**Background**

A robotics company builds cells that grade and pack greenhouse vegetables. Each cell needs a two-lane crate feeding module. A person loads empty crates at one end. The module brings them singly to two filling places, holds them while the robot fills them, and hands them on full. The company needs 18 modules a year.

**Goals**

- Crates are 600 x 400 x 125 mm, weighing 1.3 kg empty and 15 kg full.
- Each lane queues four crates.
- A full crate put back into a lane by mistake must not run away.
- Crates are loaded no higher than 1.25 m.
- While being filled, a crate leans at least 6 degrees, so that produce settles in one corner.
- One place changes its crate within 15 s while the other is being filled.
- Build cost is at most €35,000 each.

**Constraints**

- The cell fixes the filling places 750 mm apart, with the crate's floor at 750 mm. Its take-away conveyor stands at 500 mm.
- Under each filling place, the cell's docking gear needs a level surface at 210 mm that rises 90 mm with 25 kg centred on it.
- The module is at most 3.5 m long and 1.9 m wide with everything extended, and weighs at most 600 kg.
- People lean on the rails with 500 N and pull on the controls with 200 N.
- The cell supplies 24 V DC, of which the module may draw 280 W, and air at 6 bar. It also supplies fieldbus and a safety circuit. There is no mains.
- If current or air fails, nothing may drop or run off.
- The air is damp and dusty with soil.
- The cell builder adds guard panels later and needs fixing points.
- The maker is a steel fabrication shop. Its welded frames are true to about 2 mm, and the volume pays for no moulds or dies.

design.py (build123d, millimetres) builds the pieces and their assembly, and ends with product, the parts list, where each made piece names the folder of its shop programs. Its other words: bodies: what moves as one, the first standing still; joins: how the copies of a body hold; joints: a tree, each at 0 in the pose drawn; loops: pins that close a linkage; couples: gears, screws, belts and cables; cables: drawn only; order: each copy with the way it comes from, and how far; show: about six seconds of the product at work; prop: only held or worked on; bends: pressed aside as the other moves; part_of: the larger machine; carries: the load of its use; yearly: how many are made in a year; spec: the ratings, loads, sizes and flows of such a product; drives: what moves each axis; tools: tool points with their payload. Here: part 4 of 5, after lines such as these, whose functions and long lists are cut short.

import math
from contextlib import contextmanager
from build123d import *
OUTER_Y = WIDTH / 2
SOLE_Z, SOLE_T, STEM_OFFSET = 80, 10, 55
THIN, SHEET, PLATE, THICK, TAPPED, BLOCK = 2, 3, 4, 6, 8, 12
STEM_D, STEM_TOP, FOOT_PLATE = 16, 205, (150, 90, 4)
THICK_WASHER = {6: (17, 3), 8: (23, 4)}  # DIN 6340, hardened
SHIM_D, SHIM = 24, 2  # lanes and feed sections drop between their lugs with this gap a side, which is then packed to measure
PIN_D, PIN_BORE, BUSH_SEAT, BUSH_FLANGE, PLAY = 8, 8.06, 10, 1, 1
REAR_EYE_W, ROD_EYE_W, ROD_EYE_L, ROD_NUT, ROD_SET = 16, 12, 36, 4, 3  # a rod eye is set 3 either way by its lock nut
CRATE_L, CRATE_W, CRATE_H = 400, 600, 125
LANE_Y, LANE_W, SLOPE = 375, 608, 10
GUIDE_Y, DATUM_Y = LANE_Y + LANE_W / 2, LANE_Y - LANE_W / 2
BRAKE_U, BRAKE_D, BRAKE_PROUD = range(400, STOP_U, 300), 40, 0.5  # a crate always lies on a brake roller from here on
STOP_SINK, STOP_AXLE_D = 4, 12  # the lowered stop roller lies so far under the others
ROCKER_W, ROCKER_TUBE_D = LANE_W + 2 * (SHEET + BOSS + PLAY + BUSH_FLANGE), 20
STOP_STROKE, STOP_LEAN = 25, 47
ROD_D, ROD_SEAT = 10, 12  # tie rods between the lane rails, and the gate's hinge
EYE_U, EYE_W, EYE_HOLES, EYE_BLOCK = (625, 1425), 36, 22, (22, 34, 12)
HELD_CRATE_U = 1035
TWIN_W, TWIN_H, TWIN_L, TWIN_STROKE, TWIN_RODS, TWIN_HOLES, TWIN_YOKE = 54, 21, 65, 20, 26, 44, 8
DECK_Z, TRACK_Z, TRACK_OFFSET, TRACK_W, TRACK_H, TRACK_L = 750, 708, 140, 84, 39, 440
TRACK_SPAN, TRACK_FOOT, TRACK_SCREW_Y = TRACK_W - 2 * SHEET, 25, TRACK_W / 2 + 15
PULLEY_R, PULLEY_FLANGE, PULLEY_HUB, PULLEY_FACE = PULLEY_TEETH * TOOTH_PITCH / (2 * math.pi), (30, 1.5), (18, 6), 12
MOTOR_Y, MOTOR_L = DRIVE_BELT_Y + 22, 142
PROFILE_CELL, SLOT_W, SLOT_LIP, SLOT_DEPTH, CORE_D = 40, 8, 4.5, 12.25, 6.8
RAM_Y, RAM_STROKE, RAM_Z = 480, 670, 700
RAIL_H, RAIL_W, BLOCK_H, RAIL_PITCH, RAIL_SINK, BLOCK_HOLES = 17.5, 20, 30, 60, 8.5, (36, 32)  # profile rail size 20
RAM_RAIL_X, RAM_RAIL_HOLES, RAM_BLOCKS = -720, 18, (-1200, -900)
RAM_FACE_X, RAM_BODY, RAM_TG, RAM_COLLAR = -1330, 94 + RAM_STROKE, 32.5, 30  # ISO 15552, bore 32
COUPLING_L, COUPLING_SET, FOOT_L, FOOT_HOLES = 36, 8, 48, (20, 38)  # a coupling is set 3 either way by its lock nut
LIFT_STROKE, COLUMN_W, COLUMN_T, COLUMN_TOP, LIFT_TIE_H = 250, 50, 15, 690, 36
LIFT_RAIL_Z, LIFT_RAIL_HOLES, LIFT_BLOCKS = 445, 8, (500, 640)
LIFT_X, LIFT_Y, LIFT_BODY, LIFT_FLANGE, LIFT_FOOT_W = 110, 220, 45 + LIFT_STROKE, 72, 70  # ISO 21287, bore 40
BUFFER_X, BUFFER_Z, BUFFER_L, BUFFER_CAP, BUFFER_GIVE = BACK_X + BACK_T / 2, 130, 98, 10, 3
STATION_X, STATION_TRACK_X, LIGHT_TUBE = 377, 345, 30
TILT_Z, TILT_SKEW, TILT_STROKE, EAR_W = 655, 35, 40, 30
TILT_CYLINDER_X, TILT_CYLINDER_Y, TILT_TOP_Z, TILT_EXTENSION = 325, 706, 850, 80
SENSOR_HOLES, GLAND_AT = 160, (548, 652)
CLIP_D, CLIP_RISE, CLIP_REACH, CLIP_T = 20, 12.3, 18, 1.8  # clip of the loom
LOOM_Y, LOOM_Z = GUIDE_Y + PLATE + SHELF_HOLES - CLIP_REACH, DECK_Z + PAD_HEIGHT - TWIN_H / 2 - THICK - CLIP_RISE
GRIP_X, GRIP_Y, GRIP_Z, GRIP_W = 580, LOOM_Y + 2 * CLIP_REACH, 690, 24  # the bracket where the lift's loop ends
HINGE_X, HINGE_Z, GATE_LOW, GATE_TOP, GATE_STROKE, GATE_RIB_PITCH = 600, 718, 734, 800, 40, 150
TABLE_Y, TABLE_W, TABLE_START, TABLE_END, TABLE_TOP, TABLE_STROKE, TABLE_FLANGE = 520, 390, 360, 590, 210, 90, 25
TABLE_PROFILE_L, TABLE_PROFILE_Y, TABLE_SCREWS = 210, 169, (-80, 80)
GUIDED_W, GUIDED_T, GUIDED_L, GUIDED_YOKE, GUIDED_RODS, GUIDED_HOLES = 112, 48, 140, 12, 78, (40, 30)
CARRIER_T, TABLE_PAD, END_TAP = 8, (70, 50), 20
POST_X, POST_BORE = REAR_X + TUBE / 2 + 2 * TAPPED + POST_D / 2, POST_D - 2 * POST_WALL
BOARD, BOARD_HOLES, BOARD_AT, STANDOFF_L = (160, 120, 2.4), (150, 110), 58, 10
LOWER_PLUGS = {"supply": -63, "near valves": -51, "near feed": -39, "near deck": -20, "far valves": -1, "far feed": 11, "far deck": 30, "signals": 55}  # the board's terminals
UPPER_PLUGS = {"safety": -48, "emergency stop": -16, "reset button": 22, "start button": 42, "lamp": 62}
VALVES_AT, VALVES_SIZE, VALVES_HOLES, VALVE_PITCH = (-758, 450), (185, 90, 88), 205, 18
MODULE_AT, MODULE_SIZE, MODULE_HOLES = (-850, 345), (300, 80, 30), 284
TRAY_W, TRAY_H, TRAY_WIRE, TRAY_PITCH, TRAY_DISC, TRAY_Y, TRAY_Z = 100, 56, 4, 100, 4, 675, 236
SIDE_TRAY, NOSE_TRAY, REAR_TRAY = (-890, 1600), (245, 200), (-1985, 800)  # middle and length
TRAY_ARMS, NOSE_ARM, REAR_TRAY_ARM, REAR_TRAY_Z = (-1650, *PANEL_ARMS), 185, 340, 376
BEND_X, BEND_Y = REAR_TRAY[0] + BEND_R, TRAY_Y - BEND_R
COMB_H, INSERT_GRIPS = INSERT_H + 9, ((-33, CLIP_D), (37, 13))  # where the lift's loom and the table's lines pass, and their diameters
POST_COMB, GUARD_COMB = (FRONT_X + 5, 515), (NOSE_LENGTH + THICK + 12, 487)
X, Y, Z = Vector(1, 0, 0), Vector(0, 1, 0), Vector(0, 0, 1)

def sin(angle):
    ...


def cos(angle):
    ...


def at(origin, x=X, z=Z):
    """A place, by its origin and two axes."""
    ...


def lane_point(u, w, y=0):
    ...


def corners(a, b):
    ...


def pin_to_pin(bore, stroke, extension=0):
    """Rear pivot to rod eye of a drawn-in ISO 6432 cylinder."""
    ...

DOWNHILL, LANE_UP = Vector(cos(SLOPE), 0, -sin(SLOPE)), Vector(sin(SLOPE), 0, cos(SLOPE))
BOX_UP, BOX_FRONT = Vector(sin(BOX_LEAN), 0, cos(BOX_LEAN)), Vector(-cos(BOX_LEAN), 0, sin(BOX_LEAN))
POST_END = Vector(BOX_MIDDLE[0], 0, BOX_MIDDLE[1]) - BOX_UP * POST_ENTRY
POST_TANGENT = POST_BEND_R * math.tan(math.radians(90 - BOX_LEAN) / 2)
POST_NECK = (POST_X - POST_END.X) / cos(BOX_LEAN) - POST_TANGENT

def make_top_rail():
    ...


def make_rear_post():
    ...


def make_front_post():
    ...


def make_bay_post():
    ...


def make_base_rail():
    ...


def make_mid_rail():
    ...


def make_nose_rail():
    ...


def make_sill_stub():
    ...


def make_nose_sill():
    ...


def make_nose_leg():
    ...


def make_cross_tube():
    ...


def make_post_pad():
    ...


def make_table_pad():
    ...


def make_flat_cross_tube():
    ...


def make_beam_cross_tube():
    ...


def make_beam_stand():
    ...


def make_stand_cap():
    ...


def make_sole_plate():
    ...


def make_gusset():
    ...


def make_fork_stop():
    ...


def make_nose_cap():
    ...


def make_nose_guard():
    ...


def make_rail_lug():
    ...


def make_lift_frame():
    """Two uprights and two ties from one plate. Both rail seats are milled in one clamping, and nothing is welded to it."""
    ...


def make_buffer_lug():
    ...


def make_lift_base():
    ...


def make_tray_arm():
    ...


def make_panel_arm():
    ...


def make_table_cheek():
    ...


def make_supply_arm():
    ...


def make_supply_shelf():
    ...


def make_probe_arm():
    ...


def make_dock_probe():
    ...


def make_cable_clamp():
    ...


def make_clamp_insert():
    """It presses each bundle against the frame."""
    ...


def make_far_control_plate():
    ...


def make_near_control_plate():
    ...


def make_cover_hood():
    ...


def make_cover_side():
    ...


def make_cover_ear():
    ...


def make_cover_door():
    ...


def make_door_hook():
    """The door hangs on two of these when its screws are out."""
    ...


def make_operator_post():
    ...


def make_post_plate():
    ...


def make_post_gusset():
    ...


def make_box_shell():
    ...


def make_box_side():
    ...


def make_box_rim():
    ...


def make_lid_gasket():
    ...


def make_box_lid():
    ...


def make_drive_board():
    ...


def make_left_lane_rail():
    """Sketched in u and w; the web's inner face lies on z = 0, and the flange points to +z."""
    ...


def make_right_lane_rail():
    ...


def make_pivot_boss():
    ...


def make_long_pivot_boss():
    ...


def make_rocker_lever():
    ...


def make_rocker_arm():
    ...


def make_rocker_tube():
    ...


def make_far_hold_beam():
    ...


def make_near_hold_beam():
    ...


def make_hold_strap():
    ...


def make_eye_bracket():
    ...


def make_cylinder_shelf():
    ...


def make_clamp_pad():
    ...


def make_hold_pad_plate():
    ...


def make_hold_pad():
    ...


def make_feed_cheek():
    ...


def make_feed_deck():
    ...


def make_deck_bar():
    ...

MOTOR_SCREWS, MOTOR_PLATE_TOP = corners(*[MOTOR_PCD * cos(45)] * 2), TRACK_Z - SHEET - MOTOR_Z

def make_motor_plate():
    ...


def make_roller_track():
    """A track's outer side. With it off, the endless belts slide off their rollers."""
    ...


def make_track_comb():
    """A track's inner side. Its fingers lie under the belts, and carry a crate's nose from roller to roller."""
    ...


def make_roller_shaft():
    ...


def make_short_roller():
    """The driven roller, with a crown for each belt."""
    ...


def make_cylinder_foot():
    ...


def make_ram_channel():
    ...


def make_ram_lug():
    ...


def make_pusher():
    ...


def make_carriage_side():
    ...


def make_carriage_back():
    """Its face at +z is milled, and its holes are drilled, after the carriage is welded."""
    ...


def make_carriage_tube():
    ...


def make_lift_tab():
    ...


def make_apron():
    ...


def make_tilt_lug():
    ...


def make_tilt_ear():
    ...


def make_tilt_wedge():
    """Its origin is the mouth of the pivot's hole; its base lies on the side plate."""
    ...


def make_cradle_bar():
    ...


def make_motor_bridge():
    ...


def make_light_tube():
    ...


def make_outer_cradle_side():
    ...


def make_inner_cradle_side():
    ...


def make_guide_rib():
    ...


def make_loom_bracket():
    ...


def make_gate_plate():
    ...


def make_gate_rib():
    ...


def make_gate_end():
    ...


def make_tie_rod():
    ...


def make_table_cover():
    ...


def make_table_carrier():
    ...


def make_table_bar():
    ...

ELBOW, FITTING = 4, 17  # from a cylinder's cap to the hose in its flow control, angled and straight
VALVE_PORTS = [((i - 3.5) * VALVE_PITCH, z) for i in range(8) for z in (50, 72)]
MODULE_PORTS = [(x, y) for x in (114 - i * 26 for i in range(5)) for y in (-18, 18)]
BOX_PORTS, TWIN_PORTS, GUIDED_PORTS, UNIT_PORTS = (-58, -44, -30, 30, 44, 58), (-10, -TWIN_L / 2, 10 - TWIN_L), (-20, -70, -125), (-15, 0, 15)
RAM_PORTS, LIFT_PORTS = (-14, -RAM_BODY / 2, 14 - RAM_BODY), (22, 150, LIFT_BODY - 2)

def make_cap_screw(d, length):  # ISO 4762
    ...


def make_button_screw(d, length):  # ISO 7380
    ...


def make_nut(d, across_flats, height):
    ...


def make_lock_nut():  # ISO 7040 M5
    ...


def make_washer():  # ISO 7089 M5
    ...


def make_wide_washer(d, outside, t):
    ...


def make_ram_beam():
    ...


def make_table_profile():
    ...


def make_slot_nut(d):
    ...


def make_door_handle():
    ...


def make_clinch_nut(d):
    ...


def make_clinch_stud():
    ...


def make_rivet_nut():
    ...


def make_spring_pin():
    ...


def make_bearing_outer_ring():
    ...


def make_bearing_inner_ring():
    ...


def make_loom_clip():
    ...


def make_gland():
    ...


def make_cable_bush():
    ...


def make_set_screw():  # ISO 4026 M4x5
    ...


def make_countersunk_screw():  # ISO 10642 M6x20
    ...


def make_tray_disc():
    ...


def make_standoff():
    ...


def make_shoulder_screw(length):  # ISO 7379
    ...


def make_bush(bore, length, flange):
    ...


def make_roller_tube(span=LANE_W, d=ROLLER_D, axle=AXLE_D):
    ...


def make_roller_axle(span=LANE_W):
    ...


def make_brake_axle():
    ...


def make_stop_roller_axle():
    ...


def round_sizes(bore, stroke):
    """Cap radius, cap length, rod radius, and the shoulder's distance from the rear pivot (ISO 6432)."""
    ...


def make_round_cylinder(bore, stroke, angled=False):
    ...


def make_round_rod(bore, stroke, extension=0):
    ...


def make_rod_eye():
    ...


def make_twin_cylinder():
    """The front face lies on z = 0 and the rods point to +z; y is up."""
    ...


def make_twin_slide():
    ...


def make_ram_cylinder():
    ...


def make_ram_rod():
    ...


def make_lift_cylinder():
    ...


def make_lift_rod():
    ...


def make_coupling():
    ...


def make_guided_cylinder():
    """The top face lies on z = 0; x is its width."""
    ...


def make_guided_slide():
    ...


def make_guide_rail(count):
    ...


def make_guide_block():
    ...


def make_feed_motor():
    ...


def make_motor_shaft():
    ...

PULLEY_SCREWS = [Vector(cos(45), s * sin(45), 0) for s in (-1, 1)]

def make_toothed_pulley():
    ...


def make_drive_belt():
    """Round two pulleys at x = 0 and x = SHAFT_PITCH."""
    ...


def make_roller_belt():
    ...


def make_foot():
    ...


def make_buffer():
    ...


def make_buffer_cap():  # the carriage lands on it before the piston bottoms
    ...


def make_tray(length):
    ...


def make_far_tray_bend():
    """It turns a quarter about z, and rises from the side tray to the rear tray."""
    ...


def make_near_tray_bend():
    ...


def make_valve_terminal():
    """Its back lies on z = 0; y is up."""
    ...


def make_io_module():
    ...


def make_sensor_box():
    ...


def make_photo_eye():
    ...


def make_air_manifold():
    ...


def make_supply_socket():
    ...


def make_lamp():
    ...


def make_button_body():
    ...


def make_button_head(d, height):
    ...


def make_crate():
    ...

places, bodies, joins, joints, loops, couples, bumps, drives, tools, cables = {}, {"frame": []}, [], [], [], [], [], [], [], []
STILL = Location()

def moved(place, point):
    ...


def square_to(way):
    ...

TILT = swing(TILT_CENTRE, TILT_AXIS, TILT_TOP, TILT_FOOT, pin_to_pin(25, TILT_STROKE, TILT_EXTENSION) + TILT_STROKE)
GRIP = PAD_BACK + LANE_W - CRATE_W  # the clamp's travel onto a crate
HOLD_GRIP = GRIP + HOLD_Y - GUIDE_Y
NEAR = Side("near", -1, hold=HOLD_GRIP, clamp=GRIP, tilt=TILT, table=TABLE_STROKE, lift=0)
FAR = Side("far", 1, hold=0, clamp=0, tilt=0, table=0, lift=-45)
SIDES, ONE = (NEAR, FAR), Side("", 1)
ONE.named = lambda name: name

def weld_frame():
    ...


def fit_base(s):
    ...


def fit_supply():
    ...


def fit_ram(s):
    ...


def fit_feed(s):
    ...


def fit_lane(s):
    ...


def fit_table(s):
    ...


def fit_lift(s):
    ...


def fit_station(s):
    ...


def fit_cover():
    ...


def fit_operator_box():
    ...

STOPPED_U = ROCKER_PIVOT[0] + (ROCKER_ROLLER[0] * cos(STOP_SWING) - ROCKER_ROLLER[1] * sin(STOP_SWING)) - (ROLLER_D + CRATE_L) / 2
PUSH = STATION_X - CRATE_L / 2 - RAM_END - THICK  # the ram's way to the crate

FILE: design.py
CRATE_RUN, CRATE_OUT = STOPPED_U - HELD_CRATE_U, RAM_STROKE - PUSH


def load_crates():
    pressed = DATUM_Y + CRATE_W / 2
    for s, body, u, y in ((FAR, "frame", STOPPED_U, LANE_Y), (NEAR, "lane crate", HELD_CRATE_U, pressed)):
        with s.on(body):
            crate = s.put("Crate", at(lane_point(u, BRAKE_PROUD, y), DOWNHILL, LANE_UP), DOWNHILL * -500, LANE_UP * 200, flip="y")
    NEAR.joint("lane crate", "slide", "frame", lane_point(HELD_CRATE_U, BRAKE_PROUD, pressed), DOWNHILL, (0, CRATE_RUN), loose=True, after={"near hold": -HOLD_GRIP}, holds_by=[NEAR.copies["hold"], crate])
    with NEAR.on("station crate", NEAR.copies["cradle"]):
        NEAR.put("Crate", Pos(STATION_X, pressed, DECK_Z), Z * 200, flip="y")
        NEAR.joint("station crate", "slide", "tilt", (STATION_X, pressed, DECK_Z), X, (0, CRATE_OUT), lifts_off=True, comes_out=True, after={"near clamp": -GRIP, "near gate": 90})


weld_frame()
fit_supply()
for stage in (fit_base, fit_ram, fit_table, fit_lift, fit_feed, fit_lane, fit_station):
    for side in SIDES:
        stage(side)
fit_operator_box()
fit_cover()
load_crates()


# ---------------------------------------------------------------- hoses and cables

BLUE, BLACK, GREY, WHITE = "#1f6fd0 plastic", "black rubber", "grey rubber", "white plastic"
HOSE, MAIN_HOSE, LEAD, POWER, WIDEST_BEND = 6, 8, 4, 7, 80
VALVE_ORDER = ("ram", "hold", "lift", "stop", "table", "tilt", "clamp", "gate")  # rear to front
INPUT_ORDER = ("ram", "hold", "entry eye", "signals", "stop eye", "lift", "stop", "table", "station", "feed eye")
LOW_Z, HIGH_Z, OVER_TRAY_Z, UNDER_LIFT_Z = TRAY_Z + 26, TRAY_Z + 44, TRAY_Z + 95, 205
LOOM_WAY_Y, TABLE_WAY_Y = (OUTER_Y + d / 2 + 0.5 for _, d in INSERT_GRIPS)


def via(s, *points, body="frame"):
    """Corners of a cable's way, each with the body that carries it."""
    pose = s.copies["cradle"] if body == "tilt" else STILL
    return [(s.named(body), Vector(s.point(moved(pose, p)))) for p in points]


def plug(s, piece, point, way, reach=30, number=0):
    """A port or terminal in its piece's own coordinates, and the first corner in front of it."""
    body, place = s.seats[piece][number]
    return [(s.named(body), Vector(s.point(moved(place, Vector(*point) + way * d)))) for d in (0, reach)]


def strands(trunk, count, d=HOSE):
    """The ways of cables that lie side by side round a trunk line."""
    points = [p for _, p in trunk]
    ways = [(b - a).normalized() for a, b in zip(points, points[1:])]
    ring, first, lines = count - (count > 7), square_to(ways[0]), []
    for k in range(count):
        angle, line = 360 * k / ring, []
        offset = (first * cos(angle) + ways[0].cross(first) * sin(angle)) * ((d + 0.2) / 2 / sin(180 / ring) if k < ring else 0)
        for (body, p), a, b in zip(trunk, ways[:1] + ways, ways + ways[-1:]):
            offset -= a * (offset.dot(a + b) / a.dot(a + b))
            line.append((body, p + offset))
            offset -= b * offset.dot(b)
        lines.append(line)
    return lines


def dropped(start, line):
    """From a port down into the tray, and on along the line."""
    (_, p), (body, q) = start[-1], line[0]
    return start + [(body, Vector(p.X, q.Y, q.Z))] + line[1:]

def cable(d, finish, way):
    """Lays a cable along its corners, which are rounded as widely as their legs allow."""
    points = [p for _, p in way]
    legs = [b - a for a, b in zip(points, points[1:])]
    halves = [0, *[max(math.tan(math.radians(a.get_angle(b)) / 2), 1e-6) for a, b in zip(legs, legs[1:])], 0]
    room = [0.98 * leg.length / (a + b) for leg, a, b in zip(legs, halves, halves[1:])]
    through = [(way[0][0], points[0], legs[0])]
    for i in range(1, len(way) - 1):
        back = min(WIDEST_BEND, room[i - 1], room[i]) * halves[i]
        through += [(way[i][0], points[i] + leg.normalized() * (side * back), leg) for leg, side in ((legs[i - 1], -1), (legs[i], 1))]
    through.append((way[-1][0], points[-1], legs[-1]))
    through = [a for a, b in zip(through, through[1:]) if a is through[0] or (a[1] - b[1]).length > 4] + through[-1:]
    cables.append({"d": d, "finish": finish, "through": [[body, [round(c, 1) for c in p], [round(c, 3) for c in v.normalized()]] for body, p, v in through]})


def valve(s, name):
    i = len(VALVE_ORDER) - 1 - VALVE_ORDER.index(name)
    return [plug(s, "Valve terminal", (x, -VALVES_SIZE[1] / 2 - 8, z), -Y, 55) for x, z in VALVE_PORTS[2 * i:2 * i + 2]]


def input_port(s, name):
    x, y = MODULE_PORTS[INPUT_ORDER.index(name)]
    return plug(s, "IO module", (x, y, MODULE_SIZE[2] + 14), Z, 38 + y)


def round_ports(s, name, bore, stroke, reach):
    """The rear and front hose and the switch lead of a round cylinder."""
    (r, cap, _, nose), piece = round_sizes(bore, stroke), name.capitalize() + " cylinder"
    hoses = [plug(s, piece, (0, r + ELBOW, z - 12), -Z, k) if name == "tilt" else plug(s, piece, (0, r + FITTING, z), Y, k) for z, k in zip((12 + cap / 2, nose - cap / 2), reach)]
    return hoses + [plug(s, piece, (-bore / 2 - 5.2, 0, (12 + nose) / 2), -X, 18)]


def connect(s, name, trunk, ends, hoses=BLUE, lead=BLACK):
    """Two hoses and the lead of the end switches, from the control plate to one cylinder."""
    for start, line, end, look in zip(valve(s, name) + [input_port(s, name)], strands(trunk, 3), ends, ((HOSE, hoses), (HOSE, hoses), (LEAD, lead))):
        cable(*look, dropped(start, line) + end[::-1])


def wire_lane(s):
    a, b, c = [plug(s, "Ram cylinder", (37, 0, z), X, k) for z, k in zip(RAM_PORTS, (45, 30, 45))]
    connect(s, "ram", via(s, (-1000, 703, LOW_Z), (-1800, 703, LOW_Z), (-1815, 690, 470), (-1860, 570, 560), (-1850, 562, 650)), [a + via(s, (-1750, 565, 680)), c + via(s, (-1900, 565, 715)), b])
    a, b, c = [plug(s, "Twin cylinder", (0, TWIN_H / 2 + 8, z), Y, k) for z, k in zip(TWIN_PORTS, (40, 34, 28))]
    riser = via(s, (-1000, 685, LOW_Z), (-1222, 685, LOW_Z), (-1226, 715, 370), (-1226, 715, 905), (-1040, 715, 900))
    connect(s, "hold", riser, [end + via(s, (-965, end[0][1].Y * s.sign, end[1][1].Z + 8)) for end in (a, c, b)])
    eyes = [plug(s, "Photo eye", (0, EYE_BLOCK[1] / 2 + 8, EYE_BLOCK[2] / 2), Y, 35, i)[::-1] for i in range(3)]
    cable(LEAD, BLACK, dropped(input_port(s, "entry eye"), via(s, (-1000, 668, LOW_Z), (-1236, 668, LOW_Z), (-1238, 700, 380), (-1238, 700, 900))) + eyes[1])
    cable(LEAD, BLACK, dropped(input_port(s, "stop eye"), via(s, (-600, 714, HIGH_Z), (-410, 714, HIGH_Z), (-410, 720, 780), (-560, 715, 900))) + eyes[2])
    cable(LEAD, BLACK, dropped(input_port(s, "feed eye"), via(s, (-600, 657, HIGH_Z), (-110, 657, HIGH_Z), (-75, 700, 480), (-75, 700, 850))) + eyes[0])
    a, b, c = [plug(s, "Lift cylinder", (0, 48, z), Y, 50) for z in LIFT_PORTS]
    connect(s, "lift", via(s, (-600, 648, LOW_Z), (-190, 648, LOW_Z), (-160, 648, OVER_TRAY_Z), (-150, 480, OVER_TRAY_Z), (-110, 400, UNDER_LIFT_Z), (LIFT_X, 400, UNDER_LIFT_Z)), [a, c, b])
    a, b, c = round_ports(s, "stop", 20, STOP_STROKE, (60, 90))
    connect(s, "stop", via(s, (-600, 666, LOW_Z), (-130, 666, LOW_Z), (-125, 712, 420), (-165, 716, 470)), [a, b + via(s, (-130, 712, 570)), c + via(s, (-235, 735, 495))], WHITE, GREY)
    a, b, c = [plug(s, "Guided cylinder", (0, GUIDED_T / 2 + 14, z), Y, k) for z, k in zip(GUIDED_PORTS, (60, 45, 30))]
    over_nose = via(s, (-600, 683, LOW_Z), (-115, 683, LOW_Z), (-105, 770, 500), (-85, TABLE_WAY_Y, 552), (25, TABLE_WAY_Y, 552), (150, 772, 520), (380, 772, 520), (414, 772, 520), (402, 770, 380), (385, 748, 200), (395, 745, 58), (478, 610, 58))
    connect(s, "table", over_nose, [a + via(s, (495, 560, 90)), c, b + via(s, (480, 565, 80))], GREY, GREY)


def wire_station(s):
    def cradle(*points):
        return via(s, *points, body="tilt")

    low, high = (comb[1] + INSERT_GRIPS[0][0] for comb in (GUARD_COMB, POST_COMB))
    belly = ((480, low), (575, 540)) if s is NEAR else ((450, low), (555, 432), (615, 515))  # both loops are cut to one length; the lowered one hangs deeper
    loop = via(s, (-600, 703, LOW_Z + 4), (-100, 703, LOW_Z + 4), (-90, 712, 390), *[(x, LOOM_WAY_Y, z) for x, z in ((-104, high), (-62, high), (66, high), (66, 268), (280, 272), (300, low), *belly)])
    gripped = [(GRIP_X + CLIP_RISE, GRIP_Y, GRIP_Z + z) for z in (-50, 20, 85)]
    lines = strands(loop + cradle(*gripped, (510, 740, 790), (460, LOOM_Y, LOOM_Z), (362, LOOM_Y, LOOM_Z), (336, 742, 778), (285, 746, 785)), 8)
    gate, tilt = round_ports(s, "gate", 20, GATE_STROKE, (45, 60)), round_ports(s, "tilt", 25, TILT_STROKE, (42, 22))
    clamp = [plug(s, "Twin cylinder", (0, TWIN_H / 2 + 8, z), Y, 30, 1) for z in TWIN_PORTS]
    box = [plug(s, "Sensor box", (x, 26, 13), Y, k) for x, k in zip(BOX_PORTS[:2] + BOX_PORTS[3:], (45, 55, 90, 40, 105))]  # the socket under the guide's rib is spare, and capped
    ends = [(-5, gate[0]), (-5, gate[1]), (-4, clamp[0]), (-4, clamp[2]), (None, tilt[0] + cradle((268, 722, 882))), (None, tilt[1] + cradle((290, 705, 815), (262, 735, 850)))]
    for start, line, (leaves, end) in zip(valve(s, "gate") + valve(s, "clamp") + valve(s, "tilt"), lines, ends):
        cable(HOSE, BLUE, dropped(start, line[:leaves]) + end[::-1])
    motor = cradle((GLAND_AT[0], 770, GRIP_Z + 85), (GLAND_AT[0], 755, GLAND_AT[1]), (GLAND_AT[0], MOTOR_Y + MOTOR_L - 14, GLAND_AT[1])) + plug(s, "Feed motor", (36, 0, 14 - MOTOR_L), X, 45, 1)[::-1]
    s.copies["deck lead"] = (lines[6][:-5] + motor)[::-1]
    cable(HOSE, BLACK, dropped(input_port(s, "station"), lines[7]) + cradle((105, 740, 785)) + plug(s, "Sensor box", (75, 0, 17), X, 28)[::-1])
    cable(LEAD, BLACK, tilt[2] + cradle((340, 760, 800), (290, 755, 810)) + box[0][::-1])
    cable(LEAD, BLACK, clamp[1] + cradle((345, 762, 822), (280, 752, 822)) + box[1][::-1])
    eyes = [plug(s, "Photo eye", (0, EYE_BLOCK[1] / 2 + 8, EYE_BLOCK[2] / 2), Y, 34, i) for i in (3, 4)]
    cable(LEAD, GREY, eyes[0] + box[2][::-1])
    cable(LEAD, GREY, eyes[1] + cradle((470, 765, 845), (280, 765, 845)) + box[4][::-1])
    cable(LEAD, GREY, gate[2] + cradle((460, 752, 769), (385, 756, 769), (335, 758, 772), (220, 745, 800)) + box[3][::-1])


def wire_supply():
    def outlet(piece, y):
        return plug(ONE, piece, (-47, y, 20), -X, 35)

    def to_tray(s, k, y):
        """From under the nose, between the carriages, into a side tray."""
        return via(ONE, (415, 135 + 14 * k, 288), (350, 110 + 14 * k, 230), (250, 12 * k, UNDER_LIFT_Z), (-110 - 12 * k, 12 * k, UNDER_LIFT_Z)) + via(s, (-230 - 12 * k, 520, OVER_TRAY_Z), (-240 - 12 * k, y, OVER_TRAY_Z), (-290 - 12 * k, y, HIGH_Z))

    def to_rear(s, y, line):
        """From a side tray through the bend and the rear tray, and on along the line."""
        r, rise = y - BEND_Y, REAR_TRAY_Z - TRAY_Z
        bend = [(BEND_X - r * sin(a) / cos(22.5), BEND_Y + r * cos(a) / cos(22.5), HIGH_Z + rise * (1 - cos(2 * a)) / 2) for a in (22.5, 67.5)]
        return via(s, (BEND_X + 20, y, HIGH_Z), *bend, (BEND_X - r, BEND_Y - 20, HIGH_Z + rise), (BEND_X - r, 200, HIGH_Z + rise)) + line

    def terminal(name):
        """Leads to the upper terminals come over the board."""
        side = 1 if name in UPPER_PLUGS else -1
        way = plug(ONE, "Drive board", ({**LOWER_PLUGS, **UPPER_PLUGS}[name], side * (BOARD[1] / 2 - 2), BOARD[2] + 5), Y * side, 28)
        return way + [("frame", way[1][1] + BOX_FRONT * 46)] * (side > 0 and name != "lamp")

    def module_end(s, x, y):
        return plug(s, "IO module", (x * (MODULE_SIZE[0] / 2 + 8), y, 18), X * x, 40)

    def valves_end(s, x, y, reach=45):
        return plug(s, "Valve terminal", (x * (VALVES_SIZE[0] / 2 + 18), y, 60), X * x, reach)

    knee = POST_END - BOX_FRONT * (POST_NECK + POST_TANGENT)
    post = {name: line + terminal(name)[::-1] for name, line in zip(("far feed", "far deck", "far valves", "supply", "near valves", "near deck", "near feed", "signals", "safety"), strands(via(ONE, (POST_X, 0, REAR_TRAY_Z + 36), knee, POST_END + BOX_FRONT * 32), 9, POWER))}
    for k, s in enumerate(SIDES):
        inlet = valves_end(s, -1, -22)
        cable(MAIN_HOSE, BLUE, outlet("Air manifold", UNIT_PORTS[2 * k]) + to_tray(s, k - 2, 646) + dropped(inlet, via(s, (0, 646, HIGH_Z)))[::-1])
        motor = plug(s, "Feed motor", (36, 0, 14 - MOTOR_L), X, 45)
        cable(POWER, BLACK, motor + via(s, (-280, 420, 480), (-300, 440, OVER_TRAY_Z + 20), (-310, 660, OVER_TRAY_Z + 20), (-370, 660, HIGH_Z)) + to_rear(s, 660, post[s.named("feed")]))
        cable(HOSE, BLACK, s.copies["deck lead"] + via(s, (-720, 683, HIGH_Z)) + to_rear(s, 683, post[s.named("deck")]))
        spare = [(x, 625 + 12 * i + 3 * j, z) for i in range(3) for j, (x, z) in enumerate(((-500, 478), (-500, 310), (-615, 310), (-615, 478)))]
        cable(POWER, GREY, valves_end(s, -1, 22, 60) + via(s, *spare, (-490, 668, 470), (-490, 694, HIGH_Z + 4)) + to_rear(s, 694, post[s.named("valves")]))
        cable(HOSE, BLACK, valves_end(s, 1, 22, 190) + via(s, (-1058, 625, 372)) + module_end(s, 1, 24)[::-1][1:])
    cable(POWER, BLACK, outlet("Supply socket", UNIT_PORTS[0]) + to_tray(FAR, 1, 672) + to_rear(FAR, 672, post["supply"]))
    cable(POWER, GREY, outlet("Supply socket", UNIT_PORTS[1]) + to_tray(NEAR, 3, 706) + to_rear(NEAR, 706, post["safety"]))
    cable(POWER, BLACK, outlet("Supply socket", UNIT_PORTS[2]) + to_tray(FAR, 2, 682) + dropped(module_end(FAR, -1, 24), via(FAR, (0, 682, HIGH_Z)))[::-1])
    cable(LEAD, BLACK, outlet("Air manifold", UNIT_PORTS[1]) + to_tray(FAR, 0, 703) + dropped(input_port(FAR, "signals"), via(FAR, (0, 703, HIGH_Z + 3)))[::-1])
    cable(POWER, BLACK, dropped(input_port(NEAR, "signals"), via(NEAR, (0, 672, HIGH_Z))) + to_rear(NEAR, 672, post["signals"]))
    halves = [module_end(s, 1, -24) + via(s, (-1060, 648, OVER_TRAY_Z - 10), (-1110, 648, HIGH_Z)) + to_rear(s, 648, []) for s in SIDES]
    cable(HOSE, GREY, halves[0] + halves[1][::-1])
    for name, piece, number in (("emergency stop", "Emergency stop body", 0), ("start button", "Button body", 0), ("reset button", "Button body", 1)):
        cable(LEAD, BLACK, terminal(name) + plug(ONE, piece, (0, 0, -42), -Z, 26, number)[::-1])
    cable(LEAD, BLACK, terminal("lamp") + plug(ONE, "Lamp", (0, 0, -24), -Z, 24)[::-1])


# Rails. The cell gives two fused 24 V DC supplies, the fieldbus, its safety circuit, and filtered air at 6 bar through its own dump valve,
# all at the bracket under the nose. There is no mains in the module.
# Logic, 4 A, with the bus: socket - far I/O module - near I/O module, and from each module to its valve terminal's node.
# Drives, 16 A: socket - board - 15 A fuse - two force-guided relays in series for each lane - a fuse for each branch:
#   feed and deck motors 4 x 2.2 A, each on a 3 A fuse, a transistor and a cable of its own (2 x 1.5 mm2; 2 x 1 mm2, highly flexible,
#   through the lift's loop); valve coils 2 x 0.35 A, each terminal on a 2 A fuse and a cable of its own.
# Safety, eight cores: both contacts of the emergency stop, the reset button and the relays' feedback go to the cell's safety relay, which
#   stops the robot and the air with this module. Its two outputs feed the relays' coils. Reset only re-arms it, on the button's release:
#   nothing moves until the start button pulls in K1, and the controller, which reads K1, drops its outputs whenever K1 is out.
# Without current every valve stands in its middle, and the check valves on every cylinder shut its air in: the hold-back stays pressed on the queue, though its grip on wet, full crates is unproven,
#   and gate, clamp, cradle, lift and table stay where they are. The flow controls so have air to meter at the restart. After the check
#   valves are bled by hand, the manifold's soft start fills the cylinders slowly.
# Inputs of each I/O module: end switches of ram, hold-back, lift, stop and table, and the station's sensor hub,
#   which gathers the end switches of tilt, clamp and gate and the station's two eyes.
# The far module also reads the air's pressure switch; the near one sends four run signals and the lamp to the board, and reads K1.
# The cell's controller runs the cycle, and interlocks it: the stop sinks with the hold-back closed, belts feed with the lift up and level,
#   clamp, tilt and lift move with the gate's eye covered and the feed's eye clear, the lift sinks with the table down, and the ram moves
#   with the lift down and the gate open.
for side in SIDES:
    wire_lane(side)
    wire_station(side)
wire_supply()


def copies(name, piece):
    return [place * piece for place in places[name]]


if __name__ == "__main__":
    assembly = Compound(children=[
        *copies("Base rail", make_base_rail()),  # Base rail
        *copies("Bay post", make_bay_post()),  # Bay post
        *copies("Mid rail", make_mid_rail()),  # Mid rail
        *copies("Rear post", make_rear_post()),  # Rear post
        *copies("Front post", make_front_post()),  # Front post
        *copies("Top rail", make_top_rail()),  # Top rail
        *copies("Sill stub", make_sill_stub()),  # Sill stub
        *copies("Nose sill", make_nose_sill()),  # Nose sill
        *copies("Nose leg", make_nose_leg()),  # Nose leg
        *copies("Nose rail", make_nose_rail()),  # Nose rail
        *copies("Nose cap", make_nose_cap()),  # Nose cap
        *copies("Nose guard", make_nose_guard()),  # Nose guard
        *copies("Sole plate", make_sole_plate()),  # Sole plate
        *copies("Fork stop", make_fork_stop()),  # Fork stop
        *copies("Table cheek", make_table_cheek()),  # Table cheek
        *copies("Gusset", make_gusset()),  # Gusset
        *copies("Tray arm", make_tray_arm()),  # Tray arm
        *copies("Panel arm", make_panel_arm()),  # Panel arm
        *copies("Rail lug", make_rail_lug()),  # Rail lug
        *copies("Cross tube", make_cross_tube()),  # Cross tube
        *copies("Beam cross tube", make_beam_cross_tube()),  # Beam cross tube
        *copies("Flat cross tube", make_flat_cross_tube()),  # Flat cross tube
        *copies("Buffer lug", make_buffer_lug()),  # Buffer lug
        *copies("Beam stand", make_beam_stand()),  # Beam stand
        *copies("Stand cap", make_stand_cap()),  # Stand cap
        *copies("Lift base", make_lift_base()),  # Lift base
        *copies("Table pad", make_table_pad()),  # Table pad
        *copies("Supply arm", make_supply_arm()),  # Supply arm
        *copies("Supply shelf", make_supply_shelf()),  # Supply shelf
        *copies("Probe arm", make_probe_arm()),  # Probe arm
        *copies("Post pad", make_post_pad()),  # Post pad
        *copies("Rear tray", make_tray(REAR_TRAY[1])),  # Rear tray
        *copies("Tray disc", make_tray_disc()),  # Tray disc
        *copies("Button screw M6x20", make_button_screw(6, 20)),  # Button screw M6x20
        *copies("Air manifold", make_air_manifold()),  # Air manifold
        *copies("Cap screw M5x16", make_cap_screw(5, 16)),  # Cap screw M5x16
        *copies("Lock nut M5", make_lock_nut()),  # Lock nut M5
        *copies("Supply socket", make_supply_socket()),  # Supply socket
        *copies("Dock probe", make_dock_probe()),  # Dock probe
        *copies("Cap screw M6x30", make_cap_screw(6, 30)),  # Cap screw M6x30
        *copies("Levelling foot", make_foot()),  # Levelling foot
        *copies("Nut M16", make_nut(16, 24, 14.8)),  # Nut M16
        *copies("Button screw M8x8", make_button_screw(8, 8)),  # Button screw M8x8
        *copies("Rivet nut", make_rivet_nut()),  # Rivet nut
        *copies("Near control plate", make_near_control_plate()),  # Near control plate
        *copies("Clinch nut M5", make_clinch_nut(5)),  # Clinch nut M5
        *copies("Thick washer M6", make_wide_washer(6, *THICK_WASHER[6])),  # Thick washer M6
        *copies("Cap screw M6x20", make_cap_screw(6, 20)),  # Cap screw M6x20
        *copies("Thick washer M8", make_wide_washer(8, *THICK_WASHER[8])),  # Thick washer M8
        *copies("Shim washer", make_wide_washer(8, SHIM_D, SHIM)),  # Shim washer
        *copies("Side tray", make_tray(SIDE_TRAY[1])),  # Side tray
        *copies("Near tray bend", make_near_tray_bend()),  # Near tray bend
        *copies("Nose tray", make_tray(NOSE_TRAY[1])),  # Nose tray
        *copies("Valve terminal", make_valve_terminal()),  # Valve terminal
        *copies("Cap screw M5x10", make_cap_screw(5, 10)),  # Cap screw M5x10
        *copies("IO module", make_io_module()),  # IO module
        *copies("Cable clamp", make_cable_clamp()),  # Cable clamp
        *copies("Clamp insert", make_clamp_insert()),  # Clamp insert
        *copies("Cap screw M6x50", make_cap_screw(6, 50)),  # Cap screw M6x50
        *copies("Cap screw M6x40", make_cap_screw(6, 40)),  # Cap screw M6x40
        *copies("Lift frame", make_lift_frame()),  # Lift frame
        *copies("Cap screw M8x30", make_cap_screw(8, 30)),  # Cap screw M8x30
        *copies("Far control plate", make_far_control_plate()),  # Far control plate
        *copies("Far tray bend", make_far_tray_bend()),  # Far tray bend
        *copies("Ram beam", make_ram_beam()),  # Ram beam
        *copies("Slot nut M5", make_slot_nut(5)),  # Slot nut M5
        *copies("Slot nut M6", make_slot_nut(6)),  # Slot nut M6
        *copies("Ram rail", make_guide_rail(RAM_RAIL_HOLES)),  # Ram rail
        *copies("Cap screw M5x20", make_cap_screw(5, 20)),  # Cap screw M5x20
        *copies("Cylinder foot", make_cylinder_foot()),  # Cylinder foot
        *copies("Cap screw M6x14", make_cap_screw(6, 14)),  # Cap screw M6x14
        *copies("Cap screw M6x16", make_cap_screw(6, 16)),  # Cap screw M6x16
        *copies("Ram cylinder", make_ram_cylinder()),  # Ram cylinder
        *copies("Ram rod", make_ram_rod()),  # Ram rod
        *copies("Rod nut", make_nut(10, 16, 5)),  # Rod nut
        *copies("Coupling", make_coupling()),  # Coupling
        *copies("Ram block", make_guide_block()),  # Ram block
        *copies("Ram channel", make_ram_channel()),  # Ram channel
        *copies("Ram lug", make_ram_lug()),  # Ram lug
        *copies("Pusher", make_pusher()),  # Pusher
        *copies("Cap screw M5x8", make_cap_screw(5, 8)),  # Cap screw M5x8
        *copies("Cap screw M8x16", make_cap_screw(8, 16)),  # Cap screw M8x16
        *copies("Guided cylinder", make_guided_cylinder()),  # Guided cylinder
        *copies("Guided slide", make_guided_slide()),  # Guided slide
        *copies("Cap screw M6x55", make_cap_screw(6, 55)),  # Cap screw M6x55
        *copies("Table cover", make_table_cover()),  # Table cover
        *copies("Table carrier", make_table_carrier()),  # Table carrier
        *copies("Table profile", make_table_profile()),  # Table profile
        *copies("Countersunk screw M6x20", make_countersunk_screw()),  # Countersunk screw M6x20
        *copies("Table bar", make_table_bar()),  # Table bar
        *copies("Button screw M8x20", make_button_screw(8, 20)),  # Button screw M8x20
        *copies("Button screw M6x16", make_button_screw(6, 16)),  # Button screw M6x16
        *copies("Buffer", make_buffer()),  # Buffer
        *copies("Buffer cap", make_buffer_cap()),  # Buffer cap
        *copies("Thin nut M12", make_nut(12, 18, 6)),  # Thin nut M12
        *copies("Lift rail", make_guide_rail(LIFT_RAIL_HOLES)),  # Lift rail
        *copies("Lift block", make_guide_block()),  # Lift block
        *copies("Lift cylinder", make_lift_cylinder()),  # Lift cylinder
        *copies("Lift rod", make_lift_rod()),  # Lift rod
        *copies("Cap screw M8x20", make_cap_screw(8, 20)),  # Cap screw M8x20
        *copies("Carriage side", make_carriage_side()),  # Carriage side
        *copies("Carriage tube", make_carriage_tube()),  # Carriage tube
        *copies("Light tube", make_light_tube()),  # Light tube
        *copies("Apron", make_apron()),  # Apron
        *copies("Carriage back", make_carriage_back()),  # Carriage back
        *copies("Lift tab", make_lift_tab()),  # Lift tab
        *copies("Tilt lug", make_tilt_lug()),  # Tilt lug
        *copies("Tilt wedge", make_tilt_wedge()),  # Tilt wedge
        *copies("Washer M5", make_washer()),  # Washer M5
        *copies("Cap screw M5x14", make_cap_screw(5, 14)),  # Cap screw M5x14
        *copies("Feed deck", make_feed_deck()),  # Feed deck
        *copies("Motor plate", make_motor_plate()),  # Motor plate
        *copies("Deck bar", make_deck_bar()),  # Deck bar
        *copies("Clinch nut M6", make_clinch_nut(6)),  # Clinch nut M6
        *copies("Feed motor", make_feed_motor()),  # Feed motor
        *copies("Motor shaft", make_motor_shaft()),  # Motor shaft
        *copies("Cap screw M5x12", make_cap_screw(5, 12)),  # Cap screw M5x12
        *copies("Track comb", make_track_comb()),  # Track comb
        *copies("Roller track", make_roller_track()),  # Roller track
        *copies("Bearing outer ring", make_bearing_outer_ring()),  # Bearing outer ring
        *copies("Bearing inner ring", make_bearing_inner_ring()),  # Bearing inner ring
        *copies("Short roller", make_short_roller()),  # Short roller
        *copies("Roller shaft", make_roller_shaft()),  # Roller shaft
        *copies("Spring pin", make_spring_pin()),  # Spring pin
        *copies("Idler axle", make_roller_axle(TRACK_SPAN)),  # Idler axle
        *copies("Idler tube", make_roller_tube(TRACK_SPAN)),  # Idler tube
        *copies("Roller belt", make_roller_belt()),  # Roller belt
        *copies("Toothed pulley", make_toothed_pulley()),  # Toothed pulley
        *copies("Set screw M4x5", make_set_screw()),  # Set screw M4x5
        *copies("Drive belt", make_drive_belt()),  # Drive belt
        *copies("Feed cheek", make_feed_cheek()),  # Feed cheek
        *copies("Pivot boss", make_pivot_boss()),  # Pivot boss
        *copies("Button screw M6x12", make_button_screw(6, 12)),  # Button screw M6x12
        *copies("Left lane rail", make_left_lane_rail()),  # Left lane rail
        *copies("Tie rod", make_tie_rod()),  # Tie rod
        *copies("Roller axle", make_roller_axle()),  # Roller axle
        *copies("Roller tube", make_roller_tube()),  # Roller tube
        *copies("Brake axle", make_brake_axle()),  # Brake axle
        *copies("Brake tube", make_roller_tube(d=BRAKE_D)),  # Brake tube
        *copies("Right lane rail", make_right_lane_rail()),  # Right lane rail
        *copies("Rocker tube", make_rocker_tube()),  # Rocker tube
        *copies("Rocker lever", make_rocker_lever()),  # Rocker lever
        *copies("Rocker arm", make_rocker_arm()),  # Rocker arm
        *copies("Pivot bush", make_bush(PIN_D, 7.5, 15)),  # Pivot bush
        *copies("Stop roller axle", make_stop_roller_axle()),  # Stop roller axle
        *copies("Stop roller tube", make_roller_tube(axle=STOP_AXLE_D)),  # Stop roller tube
        *copies("Shoulder screw 8x10", make_shoulder_screw(10)),  # Shoulder screw 8x10
        *copies("Stop cylinder", make_round_cylinder(20, STOP_STROKE)),  # Stop cylinder
        *copies("Stop rod", make_round_rod(20, STOP_STROKE)),  # Stop rod
        *copies("Thin nut M8", make_nut(8, 13, ROD_NUT)),  # Thin nut M8
        *copies("Rod eye", make_rod_eye()),  # Rod eye
        *copies("Shoulder screw 8x12", make_shoulder_screw(12)),  # Shoulder screw 8x12
        *copies("Thin nut M6", make_nut(6, 10, 3)),  # Thin nut M6
        *copies("Shoulder screw 8x16", make_shoulder_screw(16)),  # Shoulder screw 8x16
        *copies("Eye bracket", make_eye_bracket()),  # Eye bracket
        *copies("Button screw M5x12", make_button_screw(5, 12)),  # Button screw M5x12
        *copies("Near hold beam", make_near_hold_beam()),  # Near hold beam
        *copies("Cylinder shelf", make_cylinder_shelf()),  # Cylinder shelf
        *copies("Clinch stud", make_clinch_stud()),  # Clinch stud
        *copies("Hold strap", make_hold_strap()),  # Hold strap
        *copies("Twin cylinder", make_twin_cylinder()),  # Twin cylinder
        *copies("Twin slide", make_twin_slide()),  # Twin slide
        *copies("Hold pad plate", make_hold_pad_plate()),  # Hold pad plate
        *copies("Hold pad", make_hold_pad()),  # Hold pad
        *copies("Clamp pad", make_clamp_pad()),  # Clamp pad
        *copies("Cap screw M4x12", make_cap_screw(4, 12)),  # Cap screw M4x12
        *copies("Cap screw M4x25", make_cap_screw(4, 25)),  # Cap screw M4x25
        *copies("Photo eye", make_photo_eye()),  # Photo eye
        *copies("Cap screw M4x16", make_cap_screw(4, 16)),  # Cap screw M4x16
        *copies("Far hold beam", make_far_hold_beam()),  # Far hold beam
        *copies("Inner cradle side", make_inner_cradle_side()),  # Inner cradle side
        *copies("Cradle bar", make_cradle_bar()),  # Cradle bar
        *copies("Outer cradle side", make_outer_cradle_side()),  # Outer cradle side
        *copies("Tilt ear", make_tilt_ear()),  # Tilt ear
        *copies("Motor bridge", make_motor_bridge()),  # Motor bridge
        *copies("Loom bracket", make_loom_bracket()),  # Loom bracket
        *copies("Guide rib", make_guide_rib()),  # Guide rib
        *copies("Gland", make_gland()),  # Gland
        *copies("Gland nut", make_nut(12, 15, 2.8)),  # Gland nut
        *copies("Loom clip", make_loom_clip()),  # Loom clip
        *copies("Gate plate", make_gate_plate()),  # Gate plate
        *copies("Gate rib", make_gate_rib()),  # Gate rib
        *copies("Gate end", make_gate_end()),  # Gate end
        *copies("Long pivot boss", make_long_pivot_boss()),  # Long pivot boss
        *copies("Gate bush", make_bush(ROD_D, 7, 18)),  # Gate bush
        *copies("Gate cylinder", make_round_cylinder(20, GATE_STROKE)),  # Gate cylinder
        *copies("Gate rod", make_round_rod(20, GATE_STROKE)),  # Gate rod
        *copies("Sensor box", make_sensor_box()),  # Sensor box
        *copies("Button screw M4x8", make_button_screw(4, 8)),  # Button screw M4x8
        *copies("Tilt cylinder", make_round_cylinder(25, TILT_STROKE, True)),  # Tilt cylinder
        *copies("Tilt rod", make_round_rod(25, TILT_STROKE, TILT_EXTENSION)),  # Tilt rod
        *copies("Operator post", make_operator_post()),  # Operator post
        *copies("Post plate", make_post_plate()),  # Post plate
        *copies("Box shell", make_box_shell()),  # Box shell
        *copies("Post gusset", make_post_gusset()),  # Post gusset
        *copies("Box side", make_box_side()),  # Box side
        *copies("Box rim", make_box_rim()),  # Box rim
        *copies("Standoff", make_standoff()),  # Standoff
        *copies("Clinch nut M4", make_clinch_nut(4)),  # Clinch nut M4
        *copies("Cable bush", make_cable_bush()),  # Cable bush
        *copies("Drive board", make_drive_board()),  # Drive board
        *copies("Cap screw M3x6", make_cap_screw(3, 6)),  # Cap screw M3x6
        *copies("Lamp", make_lamp()),  # Lamp
        *copies("Panel nut", make_nut(22, 27, 6)),  # Panel nut
        *copies("Lid gasket", make_lid_gasket()),  # Lid gasket
        *copies("Box lid", make_box_lid()),  # Box lid
        *copies("Emergency stop body", make_button_body()),  # Emergency stop body
        *copies("Emergency stop head", make_button_head(40, 19)),  # Emergency stop head
        *copies("Button body", make_button_body()),  # Button body
        *copies("Button head", make_button_head(24, 4)),  # Button head
        *copies("Button screw M4x6", make_button_screw(4, 6)),  # Button screw M4x6
        *copies("Cover hood", make_cover_hood()),  # Cover hood
        *copies("Cover side", make_cover_side()),  # Cover side
        *copies("Cover ear", make_cover_ear()),  # Cover ear
        *copies("Cover door", make_cover_door()),  # Cover door
        *copies("Door hook", make_door_hook()),  # Door hook
        *copies("Door handle", make_door_handle()),  # Door handle
        *copies("Crate", make_crate()),  # Crate
    ])

ORANGE, GREEN, STAINLESS = "#f07d12 paint", "#0f8472 paint", "stainless steel 304"
LANE_ROLLER = "gravity conveyor roller 30 x 608, PVC tube, ball inserts, spring-loaded axle 8"
BRAKE_ROLLER = "speed control roller 40 x 608, steel tube with rubber sleeve, centrifugal brake, free below 0.25 m/s, starting drag 0.5 N, 0.3 m/s under 15 kg, hexagon axle 8"
STOP_ROLLER = "conveyor roller 30 x 642, steel tube, ball bearings, axle 12 tapped M6"
IDLER = "gravity conveyor roller 30 x 78, PVC tube, ball inserts, axle 8"
RAM_GUIDE = "profile rail and carriage 20, standard, 1070 long, 17.8 kN"
LIFT_GUIDE = "profile rail and carriage 20, standard, 470 long, 17.8 kN"
FITTED = "flow controls, pilot-operated check valves with hand release and two end switches"
RAM_UNIT = f"ISO air cylinder 32 x {RAM_STROKE}, cushioned, with {FITTED}, 483 N at 6 bar"
LIFT_UNIT = f"compact air cylinder 40 x {LIFT_STROKE}, cushioned, with foot flange, {FITTED}, 754 N at 6 bar"
TABLE_UNIT = f"guided air cylinder 32 x {TABLE_STROKE}, with {FITTED}, 483 N at 6 bar"
PAD_UNIT = f"twin-rod air cylinder 16 x {TWIN_STROKE}, with {FITTED}, 241 N at 6 bar"
STOP_UNIT = f"round air cylinder 20 x {STOP_STROKE}, with {FITTED}, 188 N at 6 bar"
GATE_UNIT = f"round air cylinder 20 x {GATE_STROKE}, with {FITTED}, 188 N at 6 bar"
TILT_UNIT = f"round air cylinder 25 x {TILT_STROKE}, rod ordered {TILT_EXTENSION} longer with an M8 end, with {FITTED}, 295 N at 6 bar"
BUFFER = "adjustable stop screw M12 with elastomer shock absorber"
FEED_UNIT = "DC gear motor 24 V 2.2 A, planetary 14 to 1, 230 rpm, 1.6 N m"
BEARING = "flanged ball bearing F6800-2Z, 10 x 19 x 5, stainless"
STOP_BUTTON = "emergency stop switch with mushroom head, for a 22 hole, 2 NC 10 A"
PUSH_BUTTON = "sealed push button switch for a 22 hole, 1 NO and 1 NC 10 A"


def made(folder, material="mild steel S235", finish=ORANGE, **more):
    return {"folder": folder, "material": material, "finish": finish, **more}


def bought(name, material, finish, grams, threads=None):
    return {"bought": name, "material": material, "finish": finish, "grams": grams, **({"threads": threads} if threads else {})}


def thread(male, d, start, run, pitch=None):
    return {"male": male, "d": d, "pitch": pitch or {4: 0.7, 5: 0.8, 6: 1, 8: 1.25}[d], "from": list(start), "to": list(Vector(start) + run)}


def rod_thread(bore, stroke, extension=0):
    return [thread(True, 8, (0, 0, pin_to_pin(bore, stroke, extension) - ROD_SET - ROD_NUT - ROD_EYE_L), Z * 20)]


BLOCK_THREADS = [thread(False, 5, (x, y, BLOCK_H), Z * -6) for x, y in corners(*BLOCK_HOLES)]
LEVEL, FEED_TURN = -TILT, 720

product = {
    "name": "Greenhouse crate feeding module",
    "yearly": 18,
    "part_of": "robot packing cell",
    "pieces": {
        "Base rail": made("base_rail"),
        "Bay post": made("bay_post"),
        "Mid rail": made("mid_rail"),
        "Rear post": made("rear_post"),
        "Front post": made("front_post"),
        "Top rail": made("top_rail"),
        "Sill stub": made("sill_stub"),
        "Nose sill": made("nose_sill"),
        "Nose leg": made("nose_leg"),
        "Nose rail": made("nose_rail"),
        "Nose cap": made("nose_cap"),
        "Nose guard": made("nose_guard"),
        "Sole plate": made("sole_plate", threads=[thread(False, STEM_D, (STEM_OFFSET, 0, -SOLE_T / 2), Z * SOLE_T, 2)]),
        "Fork stop": made("fork_stop"),
        "Table cheek": made("table_cheek"),
        "Gusset": made("gusset"),
        "Tray arm": made("tray_arm"),
        "Panel arm": made("panel_arm"),
        "Rail lug": made("rail_lug"),
        "Cross tube": made("cross_tube"),
        "Beam cross tube": made("beam_cross_tube"),
        "Flat cross tube": made("flat_cross_tube"),

        "Buffer lug": made("buffer_lug", threads=[thread(False, 12, (0, 0, -BLOCK / 2), Z * BLOCK, 1.75)]),
        "Beam stand": made("beam_stand"),
        "Stand cap": made("stand_cap"),
        "Lift base": made("lift_base"),
        "Table pad": made("table_pad"),
        "Supply arm": made("supply_arm"),
        "Supply shelf": made("supply_shelf"),
        "Probe arm": made("probe_arm"),
        "Post pad": made("post_pad"),
        "Rear tray": bought("wire mesh cable tray 100 x 56, 800 long", "zinc steel", "zinc steel", 645),
        "Tray disc": bought("hold-down washer for mesh tray, M6, 30 x 4", "zinc steel", "zinc steel", 21),
        "Button screw M6x20": {"bought": "ISO7380 M6x20"},
        "Air manifold": bought("air manifold G1/4 with venting quick coupling, soft-start valve, gauge and pressure switch", "aluminium", "aluminium", 380),
        "Cap screw M5x16": {"bought": "ISO4762 M5x16"},
        "Lock nut M5": {"bought": "ISO7040 M5"},
        "Supply socket": bought("junction housing with M23 hybrid socket, 24 V 16 A and 4 A, and fieldbus, and an 8-pole M12 socket", "aluminium", "aluminium", 260),
        "Dock probe": made("dock_probe", "aluminium 6061-T6", "anodised aluminium"),
        "Cap screw M6x30": {"bought": "ISO4762 M6x30"},
        "Levelling foot": bought("levelling foot M16 x 200 with anchor plate 150 x 90, 10 kN", "zinc steel", "zinc steel", 800, [thread(True, 16, (0, 0, 40), Z * (STEM_TOP - 40), 2)]),
        "Nut M16": {"bought": "ISO4032 M16"},
        "Button screw M8x8": {"bought": "ISO7380 M8x8"},
        "Rivet nut": bought("blind rivet nut M6, reduced head, sheet 0.5-3, steel", "zinc steel", "zinc steel", 3.4, [thread(False, 6, (0, 0, -7.4), Z * -6.5)]),
        "Near control plate": made("near_control_plate"),
        "Clinch nut M5": {"bought": "CLINCH M5"},
        "Thick washer M6": bought("hardened clamping washer DIN 6340 M6, 17 x 3, zinc plated", "hardened steel C45", "zinc steel", 4.6),
        "Cap screw M6x20": {"bought": "ISO4762 M6x20"},
        "Thick washer M8": bought("hardened clamping washer DIN 6340 M8, 23 x 4, zinc plated", "hardened steel C45", "zinc steel", 11.3),
        "Shim washer": bought("large or penny washer ISO7093 M8, 24 x 2, zinc steel", "zinc steel", "zinc steel", 6.23),
        "Side tray": bought("wire mesh cable tray 100 x 56, 1600 long", "zinc steel", "zinc steel", 1290),
        "Near tray bend": bought("wire mesh cable tray 100 x 56, rising left-hand bend of radius 120", "zinc steel", "zinc steel", 430),
        "Nose tray": bought("wire mesh cable tray 100 x 56, 200 long", "zinc steel", "zinc steel", 160),
        "Valve terminal": bought("valve terminal, eight 5/3 solenoid valves, vented in the middle, 24 V 1 W, with fieldbus node", "aluminium", "#e6e6e2 plastic", 1900),
        "Cap screw M5x10": {"bought": "ISO4762 M5x10"},
        "IO module": bought("fieldbus I/O module IP67, 24 V, ten 8-pole M12 ports", "pa6", "black plastic", 650),
        "Cable clamp": made("cable_clamp", "aluminium 6061-T6", "#3a3f45 paint"),
        "Clamp insert": made("clamp_insert", "rubber EPDM", "black rubber"),
        "Cap screw M6x50": {"bought": "ISO4762 M6x50"},
        "Cap screw M6x40": {"bought": "ISO4762 M6x40"},
        "Lift frame": made("lift_frame"),
        "Cap screw M8x30": {"bought": "ISO4762 M8x30"},
        "Far control plate": made("far_control_plate"),
        "Far tray bend": bought("wire mesh cable tray 100 x 56, rising right-hand bend of radius 120", "zinc steel", "zinc steel", 430),
        "Ram beam": bought("aluminium slot profile 40 x 80 light, slot 8, cut 1970 long", "aluminium 6063-T6", "anodised aluminium", 6500),
        "Slot nut M5": bought("T-slot nut for profile, slot 8, M5, drop-in with ball, steel", "zinc steel", "zinc steel", 14.3, [thread(False, 5, (0, 0, 1.2), Z * -7.6)]),
        "Slot nut M6": bought("T-slot nut for profile, slot 8, M6, drop-in with ball, steel", "zinc steel", "zinc steel", 13.8, [thread(False, 6, (0, 0, 1.2), Z * -7.6)]),
        "Ram rail": bought(RAM_GUIDE, "bearing steel", "ground steel", 2365),
        "Cap screw M5x20": {"bought": "ISO4762 M5x20"},
        "Cylinder foot": made("cylinder_foot"),
        "Cap screw M6x14": {"bought": "ISO4762 M6x14"},
        "Cap screw M6x16": {"bought": "ISO4762 M6x16"},
        "Ram cylinder": bought(RAM_UNIT, "aluminium", "anodised aluminium", 1750, [thread(False, 6, (x, y, z), Z * depth) for x, y in corners(RAM_TG, RAM_TG) for z, depth in ((0, -16), (-RAM_BODY, 16))]),
        "Ram rod": bought(RAM_UNIT, "chromed steel C45", "chrome", 715, [thread(True, 10, (0, 0, 26), Z * 22, 1.25)]),
        "Rod nut": {"bought": "ISO4035 M10x1.25"},
        "Coupling": bought("floating rod coupling M10 x 1.25 to M8", "zinc steel", "zinc steel", 100, [thread(False, 10, (0, 0, 0), Z * 20, 1.25), thread(False, 8, (0, 0, COUPLING_L), Z * -13)]),
        "Ram block": bought(RAM_GUIDE, "bearing steel", "ground steel", 300, BLOCK_THREADS),
        "Ram channel": made("ram_channel"),
        "Ram lug": made("ram_lug"),
        "Pusher": made("pusher"),
        "Cap screw M5x8": {"bought": "ISO4762 M5x8"},
        "Cap screw M8x16": {"bought": "ISO4762 M8x16"},
        "Guided cylinder": bought(TABLE_UNIT, "aluminium", "anodised aluminium", 1500),
        "Guided slide": bought(TABLE_UNIT, "chromed steel C45", "chrome", 950, [thread(False, 6, (x, y, 1), Z * GUIDED_YOKE) for x, y in corners(*GUIDED_HOLES)]),
        "Cap screw M6x55": {"bought": "ISO4762 M6x55"},
        "Table cover": made("table_cover", STAINLESS, "stainless steel"),
        "Table carrier": made("table_carrier", "aluminium 6061-T6", "aluminium"),
        "Table profile": bought("aluminium slot profile 40 x 120 light, slot 8, cut 210 long, one end tapped M8", "aluminium 6063-T6", "anodised aluminium", 980, [thread(False, 8, (TABLE_PROFILE_L / 2, 0, i * PROFILE_CELL), X * -END_TAP) for i in (-1, 1)]),
        "Countersunk screw M6x20": bought("countersunk screw M6 x 20, ISO 10642, stainless", STAINLESS, "stainless steel", 5.5, [thread(True, 6, (0, 0, -5), Z * -15)]),
        "Table bar": made("table_bar"),
        "Button screw M8x20": {"bought": "ISO7380 M8x20"},
        "Button screw M6x16": {"bought": "ISO7380 M6x16"},
        "Buffer": bought(BUFFER, "zinc steel", "blackened steel", 85, [thread(True, 12, (0, 0, -BUFFER_L), Z * (BUFFER_L - 24), 1.75)]),
        "Buffer cap": bought(BUFFER, "polyurethane rubber", "black rubber", 1.5),
        "Thin nut M12": {"bought": "ISO4035 M12"},
        "Lift rail": bought(LIFT_GUIDE, "bearing steel", "ground steel", 1040),
        "Lift block": bought(LIFT_GUIDE, "bearing steel", "ground steel", 300, BLOCK_THREADS),
        "Lift cylinder": bought(LIFT_UNIT, "aluminium", "anodised aluminium", 1350),
        "Lift rod": bought(LIFT_UNIT, "chromed steel C45", "chrome", 330, [thread(True, 10, (0, 0, 17 + LIFT_BODY), Z * 22, 1.25)]),
        "Cap screw M8x20": {"bought": "ISO4762 M8x20"},
        "Carriage side": made("carriage_side"),
        "Carriage tube": made("carriage_tube"),
        "Light tube": made("light_tube"),
        "Apron": made("apron"),
        "Carriage back": made("carriage_back"),
        "Lift tab": made("lift_tab"),
        "Tilt lug": made("tilt_lug"),
        "Tilt wedge": made("tilt_wedge"),
        "Washer M5": {"bought": "ISO7089 M5"},
        "Cap screw M5x14": {"bought": "ISO4762 M5x14"},
        "Feed deck": made("feed_deck"),
        "Motor plate": made("motor_plate"),
        "Deck bar": made("deck_bar"),
        "Clinch nut M6": {"bought": "CLINCH M6"},
        "Feed motor": bought(FEED_UNIT, "steel and zinc", "steel", 1550, [thread(False, 5, (x, y, 0), Z * -10) for x, y in MOTOR_SCREWS]),
        "Motor shaft": bought(FEED_UNIT, "steel C45", "steel", 35),
        "Cap screw M5x12": {"bought": "ISO4762 M5x12"},
        "Track comb": made("track_comb", finish=GREEN),
        "Roller track": made("roller_track", finish=GREEN),
        "Bearing outer ring": bought(BEARING, "stainless steel 440C", "stainless steel", 4.3),
        "Bearing inner ring": bought(BEARING, "stainless steel 440C", "stainless steel", 1.8),
        "Short roller": made("short_roller", "acetal (POM)", "#c9cbc8 plastic"),
        "Roller shaft": made("roller_shaft", STAINLESS, "stainless steel"),
        "Spring pin": bought("slotted spring pin ISO 8752 3 x 24, stainless", "stainless spring steel 301", "stainless steel", 0.8),
        "Idler axle": bought(IDLER, "zinc steel", "zinc steel", 42),
        "Idler tube": bought(IDLER, "PVC", "#c9cbc8 plastic", 45),
        "Roller belt": bought("endless elastic flat belt 25 x 2 x 467, 50 N a strand as fitted", "TPU rubber", "#14957a rubber", 28),
        "Toothed pulley": bought("toothed belt pulley T5, 16 teeth, for belt 10, two flanges, bore 10 H7, tapped 2 x M4", "aluminium", "aluminium", 18, [thread(False, 4, way * PULLEY_HUB[0] / 2 + Z * PULLEY_HUB[1] / 2, way * -4) for way in PULLEY_SCREWS]),
        "Set screw M4x5": {"bought": "ISO4026 M4x5"},
        "Drive belt": bought("toothed belt T5, 10 wide, 210 long, steel cords", "TPU rubber", "black rubber", 4.5),
        "Feed cheek": made("feed_cheek", finish=GREEN),
        "Pivot boss": made("pivot_boss"),
        "Button screw M6x12": {"bought": "ISO7380 M6x12"},
        "Left lane rail": made("left_lane_rail", finish=GREEN),
        "Tie rod": made("tie_rod", STAINLESS, "stainless steel"),
        "Roller axle": bought(LANE_ROLLER, "zinc steel", "zinc steel", 250),
        "Roller tube": bought(LANE_ROLLER, "PVC", "#c9cbc8 plastic", 175),
        "Brake axle": bought(BRAKE_ROLLER, "zinc steel", "zinc steel", 250),
        "Brake tube": bought(BRAKE_ROLLER, "zinc steel", "#c9cbc8 plastic", 950),
        "Right lane rail": made("right_lane_rail", finish=GREEN),
        "Rocker tube": made("rocker_tube", finish=GREEN),
        "Rocker lever": made("rocker_lever", finish=GREEN),
        "Rocker arm": made("rocker_arm", finish=GREEN),
        "Pivot bush": bought("flanged plain bush 8 x 10 x 7.5, flange 15, plastic", "filled pa6 with solid lubricant", "dark grey plastic", 0.45),
        "Stop roller axle": bought(STOP_ROLLER, "zinc steel", "zinc steel", 565, [thread(False, 6, (0, 0, i * ROCKER_W / 2), Z * (-14 * i)) for i in (-1, 1)]),
        "Stop roller tube": bought(STOP_ROLLER, "zinc steel", "zinc steel", 900),
        "Shoulder screw 8x10": bought("shoulder screw 8 x 10, M6, ISO 7379, 12.9", "alloy steel 12.9", "blackened steel", 11.1, [thread(True, 6, (0, 0, -2.6), Z * -8.4)]),
        "Stop cylinder": bought(STOP_UNIT, "stainless steel 304 and aluminium", "aluminium", 165),
        "Stop rod": bought(STOP_UNIT, "stainless steel", "chrome", 57, rod_thread(20, STOP_STROKE)),
        "Thin nut M8": {"bought": "ISO4035 M8"},
        "Rod eye": bought("rod eye with ball, bore 8, tapped M8 x 18 deep", "zinc steel", "zinc steel", 43, [thread(False, 8, (0, 0, -ROD_EYE_L), Z * 18)]),
